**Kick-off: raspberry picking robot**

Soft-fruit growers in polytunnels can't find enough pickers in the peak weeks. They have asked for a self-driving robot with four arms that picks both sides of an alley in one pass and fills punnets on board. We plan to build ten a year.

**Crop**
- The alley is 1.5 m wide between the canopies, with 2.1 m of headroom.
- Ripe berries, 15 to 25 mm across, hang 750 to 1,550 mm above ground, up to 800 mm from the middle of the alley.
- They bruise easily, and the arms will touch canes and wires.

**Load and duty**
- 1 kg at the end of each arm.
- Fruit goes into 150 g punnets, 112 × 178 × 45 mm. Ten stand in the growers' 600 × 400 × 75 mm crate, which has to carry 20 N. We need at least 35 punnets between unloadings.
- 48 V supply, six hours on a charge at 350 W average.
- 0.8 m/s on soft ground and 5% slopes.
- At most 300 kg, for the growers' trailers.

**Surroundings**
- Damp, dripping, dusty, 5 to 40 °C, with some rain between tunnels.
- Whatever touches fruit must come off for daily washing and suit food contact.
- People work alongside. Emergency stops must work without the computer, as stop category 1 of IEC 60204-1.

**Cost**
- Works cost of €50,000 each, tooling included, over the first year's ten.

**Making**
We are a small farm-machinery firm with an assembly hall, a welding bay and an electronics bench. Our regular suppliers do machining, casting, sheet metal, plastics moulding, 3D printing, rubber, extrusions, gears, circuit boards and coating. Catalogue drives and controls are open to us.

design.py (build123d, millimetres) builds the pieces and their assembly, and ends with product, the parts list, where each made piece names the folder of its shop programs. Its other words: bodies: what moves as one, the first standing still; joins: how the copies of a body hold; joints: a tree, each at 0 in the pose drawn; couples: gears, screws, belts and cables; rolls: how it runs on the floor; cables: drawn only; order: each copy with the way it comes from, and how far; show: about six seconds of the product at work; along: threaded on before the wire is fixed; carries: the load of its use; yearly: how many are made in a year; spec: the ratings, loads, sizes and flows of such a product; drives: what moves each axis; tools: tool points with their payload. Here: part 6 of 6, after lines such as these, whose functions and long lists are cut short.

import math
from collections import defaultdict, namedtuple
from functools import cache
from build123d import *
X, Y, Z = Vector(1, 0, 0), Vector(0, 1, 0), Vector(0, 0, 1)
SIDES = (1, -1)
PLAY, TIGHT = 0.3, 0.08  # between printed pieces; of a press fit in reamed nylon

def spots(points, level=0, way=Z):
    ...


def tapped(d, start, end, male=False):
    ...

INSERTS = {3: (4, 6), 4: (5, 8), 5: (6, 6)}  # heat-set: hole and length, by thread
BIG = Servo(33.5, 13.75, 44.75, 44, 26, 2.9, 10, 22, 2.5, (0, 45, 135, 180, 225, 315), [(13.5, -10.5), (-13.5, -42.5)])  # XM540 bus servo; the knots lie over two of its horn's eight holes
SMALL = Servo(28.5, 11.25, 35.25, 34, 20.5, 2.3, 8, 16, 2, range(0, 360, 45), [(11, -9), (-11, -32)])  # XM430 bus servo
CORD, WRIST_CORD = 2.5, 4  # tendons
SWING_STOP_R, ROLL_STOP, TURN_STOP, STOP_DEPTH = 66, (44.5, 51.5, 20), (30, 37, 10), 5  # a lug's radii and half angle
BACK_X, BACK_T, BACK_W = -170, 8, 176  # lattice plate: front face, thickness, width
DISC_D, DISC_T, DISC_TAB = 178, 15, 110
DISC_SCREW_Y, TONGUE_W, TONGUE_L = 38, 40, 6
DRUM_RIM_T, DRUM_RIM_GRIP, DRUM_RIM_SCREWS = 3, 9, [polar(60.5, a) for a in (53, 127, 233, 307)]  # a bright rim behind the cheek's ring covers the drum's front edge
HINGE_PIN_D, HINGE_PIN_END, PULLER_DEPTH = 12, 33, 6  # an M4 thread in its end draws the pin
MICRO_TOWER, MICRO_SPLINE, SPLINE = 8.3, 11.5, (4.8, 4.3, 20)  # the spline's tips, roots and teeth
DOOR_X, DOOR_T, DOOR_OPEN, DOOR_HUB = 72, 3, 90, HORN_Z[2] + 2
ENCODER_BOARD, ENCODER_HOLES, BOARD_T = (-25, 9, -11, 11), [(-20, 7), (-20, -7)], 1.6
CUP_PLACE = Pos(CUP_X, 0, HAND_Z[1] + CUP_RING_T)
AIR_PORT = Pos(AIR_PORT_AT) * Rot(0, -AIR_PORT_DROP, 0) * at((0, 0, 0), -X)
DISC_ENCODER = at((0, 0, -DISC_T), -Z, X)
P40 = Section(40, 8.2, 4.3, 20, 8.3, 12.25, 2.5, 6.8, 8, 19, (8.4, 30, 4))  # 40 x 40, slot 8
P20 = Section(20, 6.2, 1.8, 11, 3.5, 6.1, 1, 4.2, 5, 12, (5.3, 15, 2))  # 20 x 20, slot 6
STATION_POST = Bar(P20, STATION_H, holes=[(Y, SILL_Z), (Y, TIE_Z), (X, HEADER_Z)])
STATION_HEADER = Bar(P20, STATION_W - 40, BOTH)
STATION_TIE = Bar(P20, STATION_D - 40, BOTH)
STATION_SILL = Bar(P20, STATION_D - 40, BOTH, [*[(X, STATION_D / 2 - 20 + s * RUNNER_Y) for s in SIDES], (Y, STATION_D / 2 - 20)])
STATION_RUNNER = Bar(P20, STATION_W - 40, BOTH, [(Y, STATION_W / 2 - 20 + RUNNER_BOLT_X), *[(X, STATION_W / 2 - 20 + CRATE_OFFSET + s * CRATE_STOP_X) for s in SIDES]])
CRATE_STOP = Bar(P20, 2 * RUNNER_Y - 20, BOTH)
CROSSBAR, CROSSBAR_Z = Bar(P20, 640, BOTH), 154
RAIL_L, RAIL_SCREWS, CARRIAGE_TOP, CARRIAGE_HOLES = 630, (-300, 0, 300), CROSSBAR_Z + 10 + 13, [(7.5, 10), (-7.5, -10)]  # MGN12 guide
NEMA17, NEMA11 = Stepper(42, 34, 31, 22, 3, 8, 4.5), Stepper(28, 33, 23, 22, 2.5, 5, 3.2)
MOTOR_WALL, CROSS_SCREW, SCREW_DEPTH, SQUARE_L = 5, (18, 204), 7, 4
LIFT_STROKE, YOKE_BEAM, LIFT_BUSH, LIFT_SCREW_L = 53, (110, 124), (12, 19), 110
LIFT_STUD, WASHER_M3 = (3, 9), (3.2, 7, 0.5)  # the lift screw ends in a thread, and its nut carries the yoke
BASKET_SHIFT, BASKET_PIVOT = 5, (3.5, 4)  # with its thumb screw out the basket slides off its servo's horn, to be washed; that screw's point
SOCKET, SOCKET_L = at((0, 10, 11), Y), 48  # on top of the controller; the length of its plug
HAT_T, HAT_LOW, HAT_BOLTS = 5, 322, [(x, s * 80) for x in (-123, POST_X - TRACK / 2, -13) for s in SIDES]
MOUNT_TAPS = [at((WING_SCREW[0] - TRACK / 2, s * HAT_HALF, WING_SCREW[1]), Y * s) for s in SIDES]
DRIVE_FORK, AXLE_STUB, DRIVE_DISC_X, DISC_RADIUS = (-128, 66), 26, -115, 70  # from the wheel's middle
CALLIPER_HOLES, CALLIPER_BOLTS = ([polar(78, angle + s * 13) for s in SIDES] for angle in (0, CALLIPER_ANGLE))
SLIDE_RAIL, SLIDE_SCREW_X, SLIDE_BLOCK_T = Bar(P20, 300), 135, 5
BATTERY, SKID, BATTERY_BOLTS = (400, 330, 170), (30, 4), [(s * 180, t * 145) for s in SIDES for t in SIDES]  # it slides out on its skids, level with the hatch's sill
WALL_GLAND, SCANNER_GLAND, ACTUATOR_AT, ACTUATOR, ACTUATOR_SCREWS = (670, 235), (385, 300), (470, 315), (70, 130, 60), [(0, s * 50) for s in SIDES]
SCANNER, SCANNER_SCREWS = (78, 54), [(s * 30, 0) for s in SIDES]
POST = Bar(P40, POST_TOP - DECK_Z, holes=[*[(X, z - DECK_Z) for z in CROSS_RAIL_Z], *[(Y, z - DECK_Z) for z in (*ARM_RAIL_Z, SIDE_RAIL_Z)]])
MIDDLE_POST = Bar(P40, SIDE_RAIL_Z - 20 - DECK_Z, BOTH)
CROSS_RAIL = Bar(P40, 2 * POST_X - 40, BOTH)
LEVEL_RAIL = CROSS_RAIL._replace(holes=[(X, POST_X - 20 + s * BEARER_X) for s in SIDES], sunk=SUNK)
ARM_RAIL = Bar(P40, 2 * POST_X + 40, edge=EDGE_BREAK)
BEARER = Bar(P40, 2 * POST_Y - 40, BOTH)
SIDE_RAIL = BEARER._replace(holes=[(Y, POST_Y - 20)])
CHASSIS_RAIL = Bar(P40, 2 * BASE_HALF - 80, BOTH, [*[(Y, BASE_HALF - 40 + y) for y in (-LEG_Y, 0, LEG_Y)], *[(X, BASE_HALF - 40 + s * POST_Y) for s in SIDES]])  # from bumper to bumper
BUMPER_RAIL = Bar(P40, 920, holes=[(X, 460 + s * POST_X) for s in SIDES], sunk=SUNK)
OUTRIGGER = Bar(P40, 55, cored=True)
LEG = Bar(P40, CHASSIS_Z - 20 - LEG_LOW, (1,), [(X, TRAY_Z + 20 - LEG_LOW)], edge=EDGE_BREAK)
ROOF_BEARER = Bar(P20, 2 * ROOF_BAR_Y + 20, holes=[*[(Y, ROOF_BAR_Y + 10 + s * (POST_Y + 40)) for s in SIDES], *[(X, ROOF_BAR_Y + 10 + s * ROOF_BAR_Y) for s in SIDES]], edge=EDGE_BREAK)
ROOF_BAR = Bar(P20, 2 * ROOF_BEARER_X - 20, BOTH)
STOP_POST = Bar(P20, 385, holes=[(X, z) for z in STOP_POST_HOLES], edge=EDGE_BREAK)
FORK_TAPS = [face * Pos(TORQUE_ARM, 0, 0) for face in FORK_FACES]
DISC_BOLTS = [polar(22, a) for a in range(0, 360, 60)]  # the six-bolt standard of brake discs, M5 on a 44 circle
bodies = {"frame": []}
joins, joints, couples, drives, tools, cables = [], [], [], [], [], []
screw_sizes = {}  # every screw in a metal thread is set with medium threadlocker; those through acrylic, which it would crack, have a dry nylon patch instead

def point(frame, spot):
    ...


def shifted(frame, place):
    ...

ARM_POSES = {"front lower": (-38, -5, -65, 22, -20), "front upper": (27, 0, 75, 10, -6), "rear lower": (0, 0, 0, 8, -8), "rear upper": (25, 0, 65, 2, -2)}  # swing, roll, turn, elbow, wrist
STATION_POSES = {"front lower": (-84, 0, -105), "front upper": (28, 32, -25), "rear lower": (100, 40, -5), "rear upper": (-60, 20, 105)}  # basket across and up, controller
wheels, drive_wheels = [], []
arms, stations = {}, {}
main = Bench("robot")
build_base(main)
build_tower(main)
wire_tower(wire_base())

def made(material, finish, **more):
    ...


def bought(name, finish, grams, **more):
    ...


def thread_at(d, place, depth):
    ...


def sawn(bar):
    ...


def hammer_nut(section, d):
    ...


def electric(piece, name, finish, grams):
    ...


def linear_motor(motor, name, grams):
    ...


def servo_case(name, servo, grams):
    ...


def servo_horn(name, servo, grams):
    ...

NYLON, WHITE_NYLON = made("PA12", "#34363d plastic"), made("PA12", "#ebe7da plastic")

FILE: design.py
# The cord is its own spring: its core stretches 6% at the preload of 25 N, where the braid begins to bear; 8% at 125 N, 11% at most at 620 N.
# So a return run is still stretched 1% or more when its servo stalls, and 1% of creep or bedding in takes 4 N off the preload.
# UHMWPE is slippery: its knots are figure-eights, its stops stainless sleeves 4 x 8 that are proof-pulled to 1 kN, and the end behind each is fused to a bead
TENDON, WRIST_TENDON = ({"bought": f"tendon cord {d} mm, pre-stretched {fibre} braid on an elastomer core, rated break {kilonewtons} kN", "material": "fabric", "finish": "#aab8c8 fabric"}
                        for d, fibre, kilonewtons in ((CORD, "12-strand UHMWPE (Dyneema SK78)", 4), (WRIST_CORD, "polyester", 1.5)))
GREEN_SHEET = made("aluminium 5052-H32", "#0a6657 paint")
GREEN_ACRYLIC, DARK_ACRYLIC = made("acrylic", "clear #04463c plastic"), made("acrylic", "#06332f plastic")
SEALANT = {"bought": "MS polymer sealant, from the cartridge", "material": "rubber", "finish": "black rubber"}
MICRO_SERVO = "waterproof 9 g micro servo of SG90 size, IP67, 5 V 0.6 A, spline 4.8 x 20 teeth"
CASTOR = "swivel castor with pneumatic tyre 260 x 85, ball race and wheel bearings, 150 kg"
HUB_MOTOR = "geared brushless hub motor 48 V 350 W with Hall sensors, lip seals and tyre 260 x 85"
ISOLATOR, STOP = "rotary isolator switch 100 A", "emergency stop switch in its box with an elbow gland, two channels, latching"
BATTERY_PACK = "LiFePO4 battery pack 48 V 50 Ah, 100 A, in a steel case on skids, with BMS protection, thermistors and a keyed finger-safe plug, 2 x 120 A and 2 x 30 A"
GUIDE = "miniature linear guide MGN12C, rail 630"
TRAVERSE_DRIVE, TRAVEL_DRIVE = (f"non-captive linear stepper motor NEMA 17, 24 V 1.5 A, screw Tr8 x 4 x {length} with a square end" for length in (654, 468))
LIFT_DRIVE = "non-captive linear stepper motor NEMA 11, 24 V 1 A, screw Tr5 x 2 x 123, its end machined to a square and M3"

pieces = {
    "Chassis rail": sawn(CHASSIS_RAIL),
    "Outrigger": sawn(OUTRIGGER),
    "Bumper rail": sawn(BUMPER_RAIL),
    "Leg": sawn(LEG),
    "Slide rail": sawn(SLIDE_RAIL),
    "Post": sawn(POST),

    "Middle post": sawn(MIDDLE_POST),
    "Cross rail": sawn(CROSS_RAIL),
    "Level rail": sawn(LEVEL_RAIL),
    "Bearer": sawn(BEARER),
    "Side rail": sawn(SIDE_RAIL),
    "Arm rail": sawn(ARM_RAIL),
    "Roof bearer": sawn(ROOF_BEARER),
    "Roof bar": sawn(ROOF_BAR),
    "Stop post": sawn(STOP_POST),
    "Station post": sawn(STATION_POST),
    "Station header": sawn(STATION_HEADER),
    "Station tie": sawn(STATION_TIE),
    "Station sill": sawn(STATION_SILL),
    "Station runner": sawn(STATION_RUNNER),
    "Crate stop": sawn(CRATE_STOP),
    "Left crate guide": made("aluminium 5052-H32", "aluminium"),
    "Right crate guide": made("aluminium 5052-H32", "aluminium"),
    "Crossbar": sawn(CROSSBAR),
    "Roof": made("aluminium 5052-H32", "#4a4b4e paint"),
    "Deck": GREEN_SHEET,
    "Side cover": GREEN_SHEET,
    "Wing end": GREEN_SHEET,
    "Front skirt": GREEN_SHEET,
    "Rear skirt": GREEN_SHEET,
    "Wing spacer": made("aluminium 6063-T6", "aluminium"),
    "Slide block": made("mild steel S235", "zinc steel"),
    "Tray": made("steel DC01", "dark grey paint"),
    "Bay wall": made("aluminium 5052-H32", "dark grey paint"),
    "Bay hatch": made("aluminium 5052-H32", "dark grey paint"),
    "Scanner bracket": made("aluminium 5052-H32", "dark grey paint"),
    "Control box": made("steel DC01", "#c4c8d0 paint"),
    "Control door": made("steel DC01", "#c4c8d0 paint"),
    "Door gasket": made("foam", "black rubber"),
    "Wheel mount": made("mild steel S235", "#a3261e paint", threads=[thread_at(6, p, HAT_T) for p in MOUNT_TAPS]),
    "Drive fork": made("mild steel S235", "zinc steel", threads=[thread_at(6, p, HAT_T) for p in FORK_TAPS]),
    "Torque arm": made("wear steel 450 HB", "zinc steel"),
    "Camera bracket": NYLON,
    "Front panel": GREEN_ACRYLIC,
    "Back panel": DARK_ACRYLIC,
    "Top panel": DARK_ACRYLIC,
    "Side panel": GREEN_ACRYLIC,
    "Rod holder": NYLON,
    "End bracket": NYLON,
    "Idle bracket": NYLON,
    "Sled": NYLON,
    "Basket yoke": NYLON,
    "Basket": NYLON,
    "Arm box": NYLON,
    "Arm box lid": NYLON,
    "Lid gasket": made("foam", "black rubber"),
    "Arm board": made("FR4", "green plastic"),
    "Back plate": made("aluminium 6061-T6", "#7b7d80 paint"),
    "Shoulder disc": made("aluminium 6061-T6", "aluminium", threads=[tapped(6, (BACK_X, s * DISC_SCREW_Y, -DISC_T / 2), (BACK_X + 14, s * DISC_SCREW_Y, -DISC_T / 2)) for s in SIDES]
                          + [thread_at(2.5, DISC_ENCODER * p, 5.5) for p in spots(ENCODER_HOLES)] + [thread_at(6, Pos(-SWING_STOP_R, 0, 0), DISC_T)]),
    "Upper trunnion": made("aluminium 6061-T6", "aluminium"),
    "Lower trunnion": made("aluminium 6061-T6", "aluminium"),
    "Swing carrier": NYLON,
    "Shoulder foot": NYLON,
    "Shoulder head": NYLON,
    "Shoulder cheek": NYLON,
    "Drum": made("aluminium 5052-H32", "aluminium"),
    "Drum rim": made("aluminium 5052-H32", "aluminium", threads=[thread_at(2.5, p, DRUM_RIM_T) for p in spots(DRUM_RIM_SCREWS, DRUM_RIM_T)]),
    "Drum bulkhead": NYLON,
    "Drum cap": NYLON,
    "Joint shaft": made("aluminium 7075-T6", "aluminium"),
    "Roll pulley": NYLON,
    "Cable guide": NYLON,
    "Tension shoe": made("aluminium 6061-T6", "aluminium"),
    "Link": NYLON,
    "Turn drum": NYLON,
    "Elbow block": NYLON,
    "Hinge pin": made("stainless steel 303", "stainless steel", threads=[thread_at(4, Pos(0, 0, HINGE_PIN_END), PULLER_DEPTH)]),
    "Elbow pulley": NYLON,
    "Wrist pulley": NYLON,
    "Motor pulley": NYLON,
    "Small motor pulley": NYLON,
    "Wrist motor pulley": NYLON,
    "Tendon clamp": made("stainless steel 304", "stainless steel"),
    "Forearm": NYLON,
    "Forearm cover": NYLON,
    "Wrist yoke": NYLON,
    "Hand": NYLON,
    "Cup door": NYLON,
    "Cup ring": WHITE_NYLON,
    "Cup sleeve": WHITE_NYLON,
    "Cup": WHITE_NYLON,
    "Membrane": made("silicone", "#e9e4d4 rubber"),
    "Encoder board": made("FR4", "green plastic"),
    "Encoder cap": NYLON,
    "Swing servo case": servo_case("Dynamixel XM540-W150 bus servo 12 V 4.4 A, 152:1, absolute encoder", BIG, 155),
    "Swing servo horn": servo_horn("Dynamixel XM540-W150 bus servo 12 V 4.4 A, 152:1, absolute encoder", BIG, 10),
    "Arm servo case": servo_case("Dynamixel XM540-W270 bus servo 12 V 4.4 A, 272:1, absolute encoder", BIG, 155),
    "Arm servo horn": servo_horn("Dynamixel XM540-W270 bus servo 12 V 4.4 A, 272:1, absolute encoder", BIG, 10),
    "Wrist servo case": servo_case("Dynamixel XM430-W350 bus servo 12 V 2.3 A, 353:1, absolute encoder", SMALL, 77),
    "Wrist servo horn": servo_horn("Dynamixel XM430-W350 bus servo 12 V 2.3 A, 353:1, absolute encoder", SMALL, 5),
    "Micro servo case": bought(MICRO_SERVO, "#1f3fa8 plastic", 8.5),
    "Micro servo output": bought(MICRO_SERVO, "white plastic", 0.5, threads=[tapped(2, (0, 0, MICRO_SPLINE), (0, 0, MICRO_SPLINE - 6))]),
    "Micro servo horn": bought("two-armed micro servo horn 32, spline 4.8 x 20 teeth", "white plastic", 0.4, material="PA6"),
    "Swing tendon": TENDON,
    "Roll tendon": TENDON,
    "Turn tendon": TENDON,
    "Left elbow tendon": TENDON,
    "Right elbow tendon": TENDON,
    "Left wrist tendon": WRIST_TENDON,
    "Right wrist tendon": WRIST_TENDON,
    "Gripper camera": bought("autofocus endoscope camera 14.5 mm, USB 5 V 0.2 A", "stainless steel", 22),
    "Air fitting": bought("push-in air fitting M5 for 4 mm tube", "nickel", 5, threads=[tapped(5, (0, 0, 0), (0, 0, -5), True)]),
    "Drum grommet": bought("grommet for a 25 hole", "black rubber", 1, material="rubber"),
    "Link grommet": bought("grommet for a 22 hole in a 4 mm wall", "black rubber", 2, material="rubber"),
    "Tube grommet": bought("grommet for a 7 hole in a 3 mm wall, closing on 4", "black rubber", 0.3, material="rubber"),
    "Box vent": bought("screw-in membrane vent M20 x 1.5, IP67, 15 l/min at 12 mbar", "black plastic", 6, threads=[tapped(20, (0, 0, 0), (0, 0, -9), True)]),
    "Encoder seal": SEALANT,
    "Loom seal": SEALANT,
    "Door plug": bought("keyed in-line plug and socket with a cap, 3 poles 2 A, IP67", "black plastic", 2),
    "Cable bush": made("PA12", "#8a7a66 plastic"),
    "Bearing 6805 outer ring": {"bought": "BEARING 6805"},
    "Bearing 6805 inner ring": {"bought": "BEARING 6805"},
    "Bearing 608 outer ring": {"bought": "BEARING 608"},
    "Bearing 608 inner ring": {"bought": "BEARING 608"},
    "Encoder magnet": bought("neodymium disc magnet 6 x 3, magnetised across its diameter", "nickel", 0.6),
    "Cross pin": {"bought": "ISO2338 6x50"},
    **{f"Insert M{d}": {"bought": f"INSERT M{d}x{length}"} for d, (_, length) in INSERTS.items()},
    "Gusset": bought("die-cast corner bracket 40 x 40, for M6", "aluminium", 45),
    "Outer gusset": bought("die-cast corner bracket 40 x 40, for M6 and M8", "aluminium", 45),
    "Castor plate": bought(CASTOR, "zinc steel", 750),
    "Castor fork": bought(CASTOR, "zinc steel", 1700),
    "Castor wheel": bought(CASTOR, "zinc steel", 800),
    "Castor tyre": bought(CASTOR, "#2c2f36 rubber", 850, material="rubber"),
    "Hub motor stator": bought(HUB_MOTOR, "steel", 2200, threads=[tapped(12, (0, 0, x), (0, 0, x + s * AXLE_STUB), True) for x, s in zip(DRIVE_FORK, (-1, 1))]),
    "Hub motor rotor": bought(HUB_MOTOR, "black paint", 2000, threads=[thread_at(5, p, 10) for p in spots(DISC_BOLTS, DRIVE_DISC_X + 1, -Z)]),
    "Hub motor tyre": bought(HUB_MOTOR, "#2c2f36 rubber", 850, material="rubber"),
    "Brake disc": bought("brake disc 140 x 2", "stainless steel", 130),
    "Brake calliper": bought("cable-pulled disc brake calliper, 55 N m on a 140 disc at 300 N of pull", "#b0231c paint", 220, threads=[thread_at(6, p, 10) for p in spots(CALLIPER_HOLES, DRIVE_FORK[0], -Z)]),
    "Brake actuator": bought("spring-return linear actuator with gearmotor, holding magnet and hand release, 300 N over 20 mm, 24 V 1.5 A, IP65", "black paint", 1300,
                             threads=[thread_at(4, p, 8) for p in spots(ACTUATOR_SCREWS, 0, -Z)]),
    "Scanner": bought("2D lidar scanner, 360 degrees, with Ethernet and two field outputs, 24 V 5 W, IP67", "black plastic", 350, threads=[thread_at(4, p, 8) for p in spots(SCANNER_SCREWS, 0, -Z)]),
    "Battery": bought(BATTERY_PACK, "black paint", 26000, threads=[thread_at(8, p, 14) for p in spots(BATTERY_BOLTS, 0, -Z)]),
    "Battery plug": bought(BATTERY_PACK, "#27559c plastic", 110),
    "Servo relay": electric("Servo relay", "changeover power relay 12 V 60 A, coil 24 V, in its holder", "black plastic", 80),
    "Precharge unit": electric("Precharge unit", "precharge resistor 4.7 ohm 50 W with its relay, 60 V 15 A, coil 24 V", "aluminium", 120),
    "Arm converter": electric("Arm converter", "DC-DC converter 48 V to 12 V 40 A", "aluminium", 1000),
    "Converter 24 V": electric("Converter 24 V", "DC-DC converter 48 V to 24 V 15 A", "aluminium", 600),
    "Fuse block": electric("Fuse block", "fuse block 58 V 100 A with two separate plus buses of 8 and 4 ways, and a minus bus", "black plastic", 300),
    "Network switch": electric("Network switch", "eight-port Ethernet switch with five-port CAN gateway and inertial unit, 24 V 6 W", "dark grey paint", 350),
    "Wheel driver": electric("Wheel driver", "two-channel brushless motor driver 48 V 2 x 30 A, CAN, with safe torque off and brake outputs", "aluminium", 650),
    "Computer": electric("Computer", "fanless GPU computer 24 V 60 W, with four isolated RS-485 ports and twelve USB ports", "black paint", 2600),
    "Charge fuse": electric("Charge fuse", "fuse 58 V 30 A with a MOSFET ideal diode, 100 V and 2 milliohm, in its holder", "black plastic", 120),
    "Contactor": electric("Contactor", "DC contactor 48 V 100 A with a mirror contact, coil 24 V", "black plastic", 430),
    "Safety relay": electric("Safety relay", "configurable safety relay 24 V: eight two-channel inputs, feedback loop, manual reset, six instant dry contacts and four timed outputs", "yellow plastic", 450),
    "Main fuse": electric("Main fuse", "fuse 58 V 100 A in its holder", "black plastic", 90),
    "Isolator plate": bought(ISOLATOR, "#e2b11c plastic", 40, threads=[tapped(22, (0, 0, 0), (0, 0, -14), True)]),
    "Isolator knob": bought(ISOLATOR, "#d5391f plastic", 20),
    "Isolator block": bought("contact block of the isolator switch, 2 poles 100 A", "grey plastic", 220, threads=[tapped(22, (0, 0, 0), (0, 0, -14))]),
    "Battery gauge": bought("battery gauge 48 V, 22 mm panel mount", "black plastic", 30, threads=[tapped(22, (0, 0, 0), (0, 0, -25), True)]),
    "Reset button": bought("lit push button 22 mm 24 V", "#d5391f plastic", 30, threads=[tapped(22, (0, 0, 0), (0, 0, -25), True)]),
    "Charging socket": bought("keyed charging socket 58 V 25 A with an interlock contact and a screw cap, 22 mm panel mount", "black plastic", 35, threads=[tapped(22, (0, 0, 0), (0, 0, -20), True)]),
    "Stop box": bought(STOP, "#f0b90f plastic", 160),
    "Stop gland": bought(STOP, "grey plastic", 10),
    "Stop button": bought(STOP, "#ee4428 plastic", 25),
    "Cable duct": bought("slotted cable duct 30 x 25", "dark grey plastic", 45),
    "Deck grommet": bought("membrane cable entry grommet for a 220 x 44 hole in 2 mm sheet", "black rubber", 35, material="rubber"),
    "Strap": bought("hook-and-loop cable strap 16 wide", "black fabric", 3, material="fabric"),
    "Sealing washer": bought("self-adhesive EPDM washer 4 x 12 x 1.5", "black rubber", 0.2, material="rubber EPDM"),
    "Overview camera": bought("stereo depth camera, USB 5 V 0.7 A", "aluminium", 80),
    "Air pump": bought("diaphragm air pump 12 V 0.3 A, 2 l/min, 60 kPa", "steel", 62),
    "Air valve": bought("3/2 solenoid air valve 12 V 0.15 A with a gauge barb on its outlet, vents when off", "steel", 18),
    "Trunk plug": bought("keyed hybrid panel plug and socket M20, 2 x 45 A and 12 signal pins", "#27559c plastic", 45, threads=[tapped(20, (0, 0, 0), (0, 0, -9), True)]),
    "Lead gland": bought("gland M20 with a multi-hole insert for cables of 3 to 8 mm", "black plastic", 10, threads=[tapped(20, (0, 0, 0), (0, 0, -9), True)]),
    "Ring nut M20": bought("lock nut M20 x 1.5", "black plastic", 2, threads=[tapped(20, (0, 0, 0), (0, 0, 4))]),
    "Ring nut M22": bought("lock nut M22 x 1.5", "black plastic", 2, threads=[tapped(22, (0, 0, 0), (0, 0, 4))]),
    "Guide rail": bought(GUIDE, "steel", 410),
    "Guide carriage": bought(GUIDE, "steel", 34, threads=[thread_at(3, p, 4) for p in spots(CARRIAGE_HOLES, 13)]),
    "Guide rod": bought("hardened and ground shaft 8 h6 x 464", "chrome", 183),
    "Lift rod": bought("hardened and ground headed pin 6 g6 x 93, DIN 1530", "steel", 21),
    "Travel bush": bought("linear ball bushing LM8LUU", "steel", 30),
    "Idle bush": bought("linear ball bushing LM8UU", "steel", 15),
    "Lift bush": bought("polymer linear bushing 6 x 12 x 19", "grey plastic", 2),
    "Traverse motor": linear_motor(NEMA17, TRAVERSE_DRIVE, 240),
    "Traverse screw": bought(TRAVERSE_DRIVE, "stainless steel", 200),
    "Travel motor": linear_motor(NEMA17, TRAVEL_DRIVE, 240),
    "Travel screw": bought(TRAVEL_DRIVE, "stainless steel", 145),
    "Lift motor": linear_motor(NEMA11, LIFT_DRIVE, 110),
    "Lift screw": bought(LIFT_DRIVE, "stainless steel", 15, threads=[tapped(LIFT_STUD[0], (0, 0, -SQUARE_L), (0, 0, -SQUARE_L - LIFT_STUD[1]), True)]),
    "Basket pin": bought("knurled thumb screw M5 x 15 with a dog point", "stainless steel", 8, threads=[tapped(5, (0, 0, 0), (0, 0, PLAY - 6 - BASKET_SHIFT), True)]),
    "Fill sensor": bought("time-of-flight distance sensor, 8 x 8 zones, I2C, 5 V 0.1 A", "black plastic", 3),
    "Station controller": bought("3-axis stepper driver 24 V 3 x 2 A with stall homing, a 5 V servo output and an I2C input, CAN", "black plastic", 90, threads=[thread_at(12, SOCKET, 10)]),
    "Station plug": bought("keyed cable plug M12, 5 poles 8 A", "#27559c plastic", 18, threads=[tapped(12, (0, 0, 0), (0, 0, -8), True)]),
    "Crate": bought("vented Euro crate 600 x 400 x 75", "#2a2c33 plastic", 900, material="PP", prop=True),
    "Punnet": bought("punnet 150 g", "clear", 9, material="PET", prop=True),
    "Slot 8 nut M4": hammer_nut(P40, 4),
    "Slot 8 nut M5": hammer_nut(P40, 5),
    "Slot 8 nut M6": hammer_nut(P40, 6),
    "Slot 6 nut M3": hammer_nut(P20, 3),
    "Slot 6 nut M4": hammer_nut(P20, 4),
    "Slide nut M8": bought("T-slot nut M8, slot 8", "zinc steel", 12, threads=[tapped(8, (0, 0, -1), (0, 0, -11))]),
    "Clinch nut M4": {"bought": "CLINCH M4"},
    "Clinch nut M5": {"bought": "CLINCH M5"},
    "Washer M3": {"bought": "ISO7089 M3", "finish": "stainless steel"},
    "Slot washer M5": bought("heavy washer DIN 7349, 5.3 x 15 x 2, A2", "stainless steel", 2.4),
    "Slot washer M8": bought("thick washer 8.4 x 30 x 4, A2", "stainless steel", 20),
    "Nut M3": {"bought": "ISO10511 M3"},
    "Nut M8": {"bought": "ISO7040 M8"},
    "Nut M12": {"bought": "ISO7040 M12"},
    **{name: {"bought": size, "finish": "stainless steel"} for name, size in screw_sizes.items()},
}
pieces = {name: entry if "bought" in entry else {"folder": name.lower().replace(" ", "_"), **entry} for name, entry in pieces.items()}

ARM_AXES = ("swing", "roll", "turn", "elbow", "wrist")
FRONT = ("front lower", "front upper")
OVER_BASKET = {"front lower": (48, 0, 133, -29, 29), "front upper": (-47, 0, -130, -28, 28)}


def arms_by(names, *angles):
    return {f"{name} {axis}": angle for name in names for axis, angle in zip(ARM_AXES, angles)}


def front(axis, value):
    return {f"{name} {axis}": value for name in FRONT}


rear_arms = [name for name in arms if name not in FRONT]
to_baskets = {f"{name} {axis}": goal - now for name in FRONT for axis, goal, now in zip(ARM_AXES, OVER_BASKET[name], ARM_POSES[name])}
lifted = {f"{name} lift": LIFT_STROKE - STATION_POSES[name][1] for name in FRONT}
show = [
    {"move": {"roll": 200}, "seconds": 0.5},
    {"move": arms_by(arms, 4, 8, -6, 14, -14), "seconds": 0.5},
    {"move": arms_by(arms, 0, -6, 0, -8, 16), "seconds": 0.4},
    {"move": to_baskets | arms_by(rear_arms, 25, 10, -15, -25, 25), "seconds": 1.8},
    {"move": front("door", DOOR_OPEN), "seconds": 0.3},
    {"move": front("door", 0) | arms_by(FRONT, 0, 0, 0, 0, 0) | arms_by(rear_arms, 10, 0, 0, 15, -15) | lifted, "seconds": 1.8},
    {"move": front("travel", 100), "seconds": 1.3},
    {"move": front("travel", 130) | front("traverse", 30) | front("tip", 120), "seconds": 0.5},
]
air_ways = [{"of": "air", "bar": 0.35, "bore": 2, "in": point(port, (0, 0, 2)), "out": point(port, (0, 0, -11))} for port in (shifted(frames[-1], CUP_PLACE * AIR_PORT) for frames in arms.values())]

product = {
    "name": "Four-arm raspberry harvester",
    "yearly": 10,
    "pieces": pieces,
    "bodies": bodies,
    "joins": joins,
    "joints": joints,
    "couples": couples,
    "drives": drives,
    "tools": tools,
    "rolls": {"along": [0, -1, 0], "wheels": wheels},
    # Rails: 48 V 100 A from the battery, by main fuse and isolator. Two contactors in series switch the drives' bus of the fuse block; its logic bus, which is apart, stays on.
    #   At a reset the first contactor closes with no load; 4.7 ohm across the second charge the converters (11 A at most) for 0.5 s; then the second closes, and last the servo relays.
    #   Both mirror contacts lie in the safety relay's feedback loop, so a welded contactor bars the next reset.
    #   The charging socket feeds the battery's plug through the charge fuse, so the isolator stays off while it charges.
    #   12 V 40 A for each arm, from its own converter on the drives' bus, by its servo relay and its trunk (2 x 6 mm2) to the arm board.
    #   24 V 15 A on the drives' bus for stations and brake actuators; 24 V 15 A on the logic bus for computer, switch, scanners and safety relay.
    #   The block's fuses: 15 A for each arm's converter, 40 A for the wheel driver, and 5 A for each 24 V converter, which also guard the cores behind it (0.75 mm2).
    #   5 V 1 A on each arm board for encoders, pressure sensor and door servo; USB 5 V from the computer for the cameras.
    # Arm servos (8 x 4.4 A, 2 x 2.3 A): their own drivers, on the RS-485 bus. Each pair has its own fuse on the arm board (10 A, the wrist 5 A) and its own
    #   two cores of 0.75 mm2 (from the roll axis on in the servo loom), which fork into a tail for each servo. With all stalled, 10.7 V reach the elbow.
    # Encoders: I2C of the arm board; a lead for swing; the signal loom to roll, turn and elbow, and from there by the wrist on to the door servo.
    # Pump and valve: two switches of the arm board, behind a 2 A fuse. Gripper cameras: USB by the signal loom to the trunk plug, and by the trunk to the computer.
    # Hub motors (30 A, with Hall sensors) and brake actuators (24 V 1.5 A): the wheel driver, a cable each. Without power an actuator's spring pulls its calliper shut.
    # Station steppers (1.5 A), basket servo and fill sensor: the station's controller, whose plug takes 24 V from the converter and CAN from a port of the switch's gateway.
    # Overview cameras: USB to the computer. Scanners (two ahead, one behind, and one on each flank): Ethernet to the switch.
    # Both stop buttons, the five scanners' field outputs, the charging socket's interlock and the reset button: the safety relay. A stop starts no move, and needs no computer.
    #   At once the wheel driver's torque and brake outputs go off, and a relay on each arm board cuts the servos off the bus: their watchdog (40 ms) halts them where they are.
    #   0.3 s later (stop category 1) both contactors drop, the stations stand and the cups vent. Each servo relay falls back and shorts its arm's 12 V rail,
    #   so that the motors brake through their drivers' diodes: an arm sinks at under 15 degrees a second, and rests on what it meets with its own weight, about 6 N at the cup.
    # Battery leads (16 mm2) and the wires of pump and valve are single. Every other cable holds both leads of what it feeds, and its signal cores; it is drawn as one strand
    "cables": cables,
    "order": main.steps,
    "show": show,
    "carries": [{"on": [f"Crate-{k + 1}"], "newtons": 20} for k in range(len(stations))],
    "spec": {"grams": 250000, "size": [None, None, 1830], "volts": 48, "watts": 350, "run_hours": 6, "flows": air_ways},
}
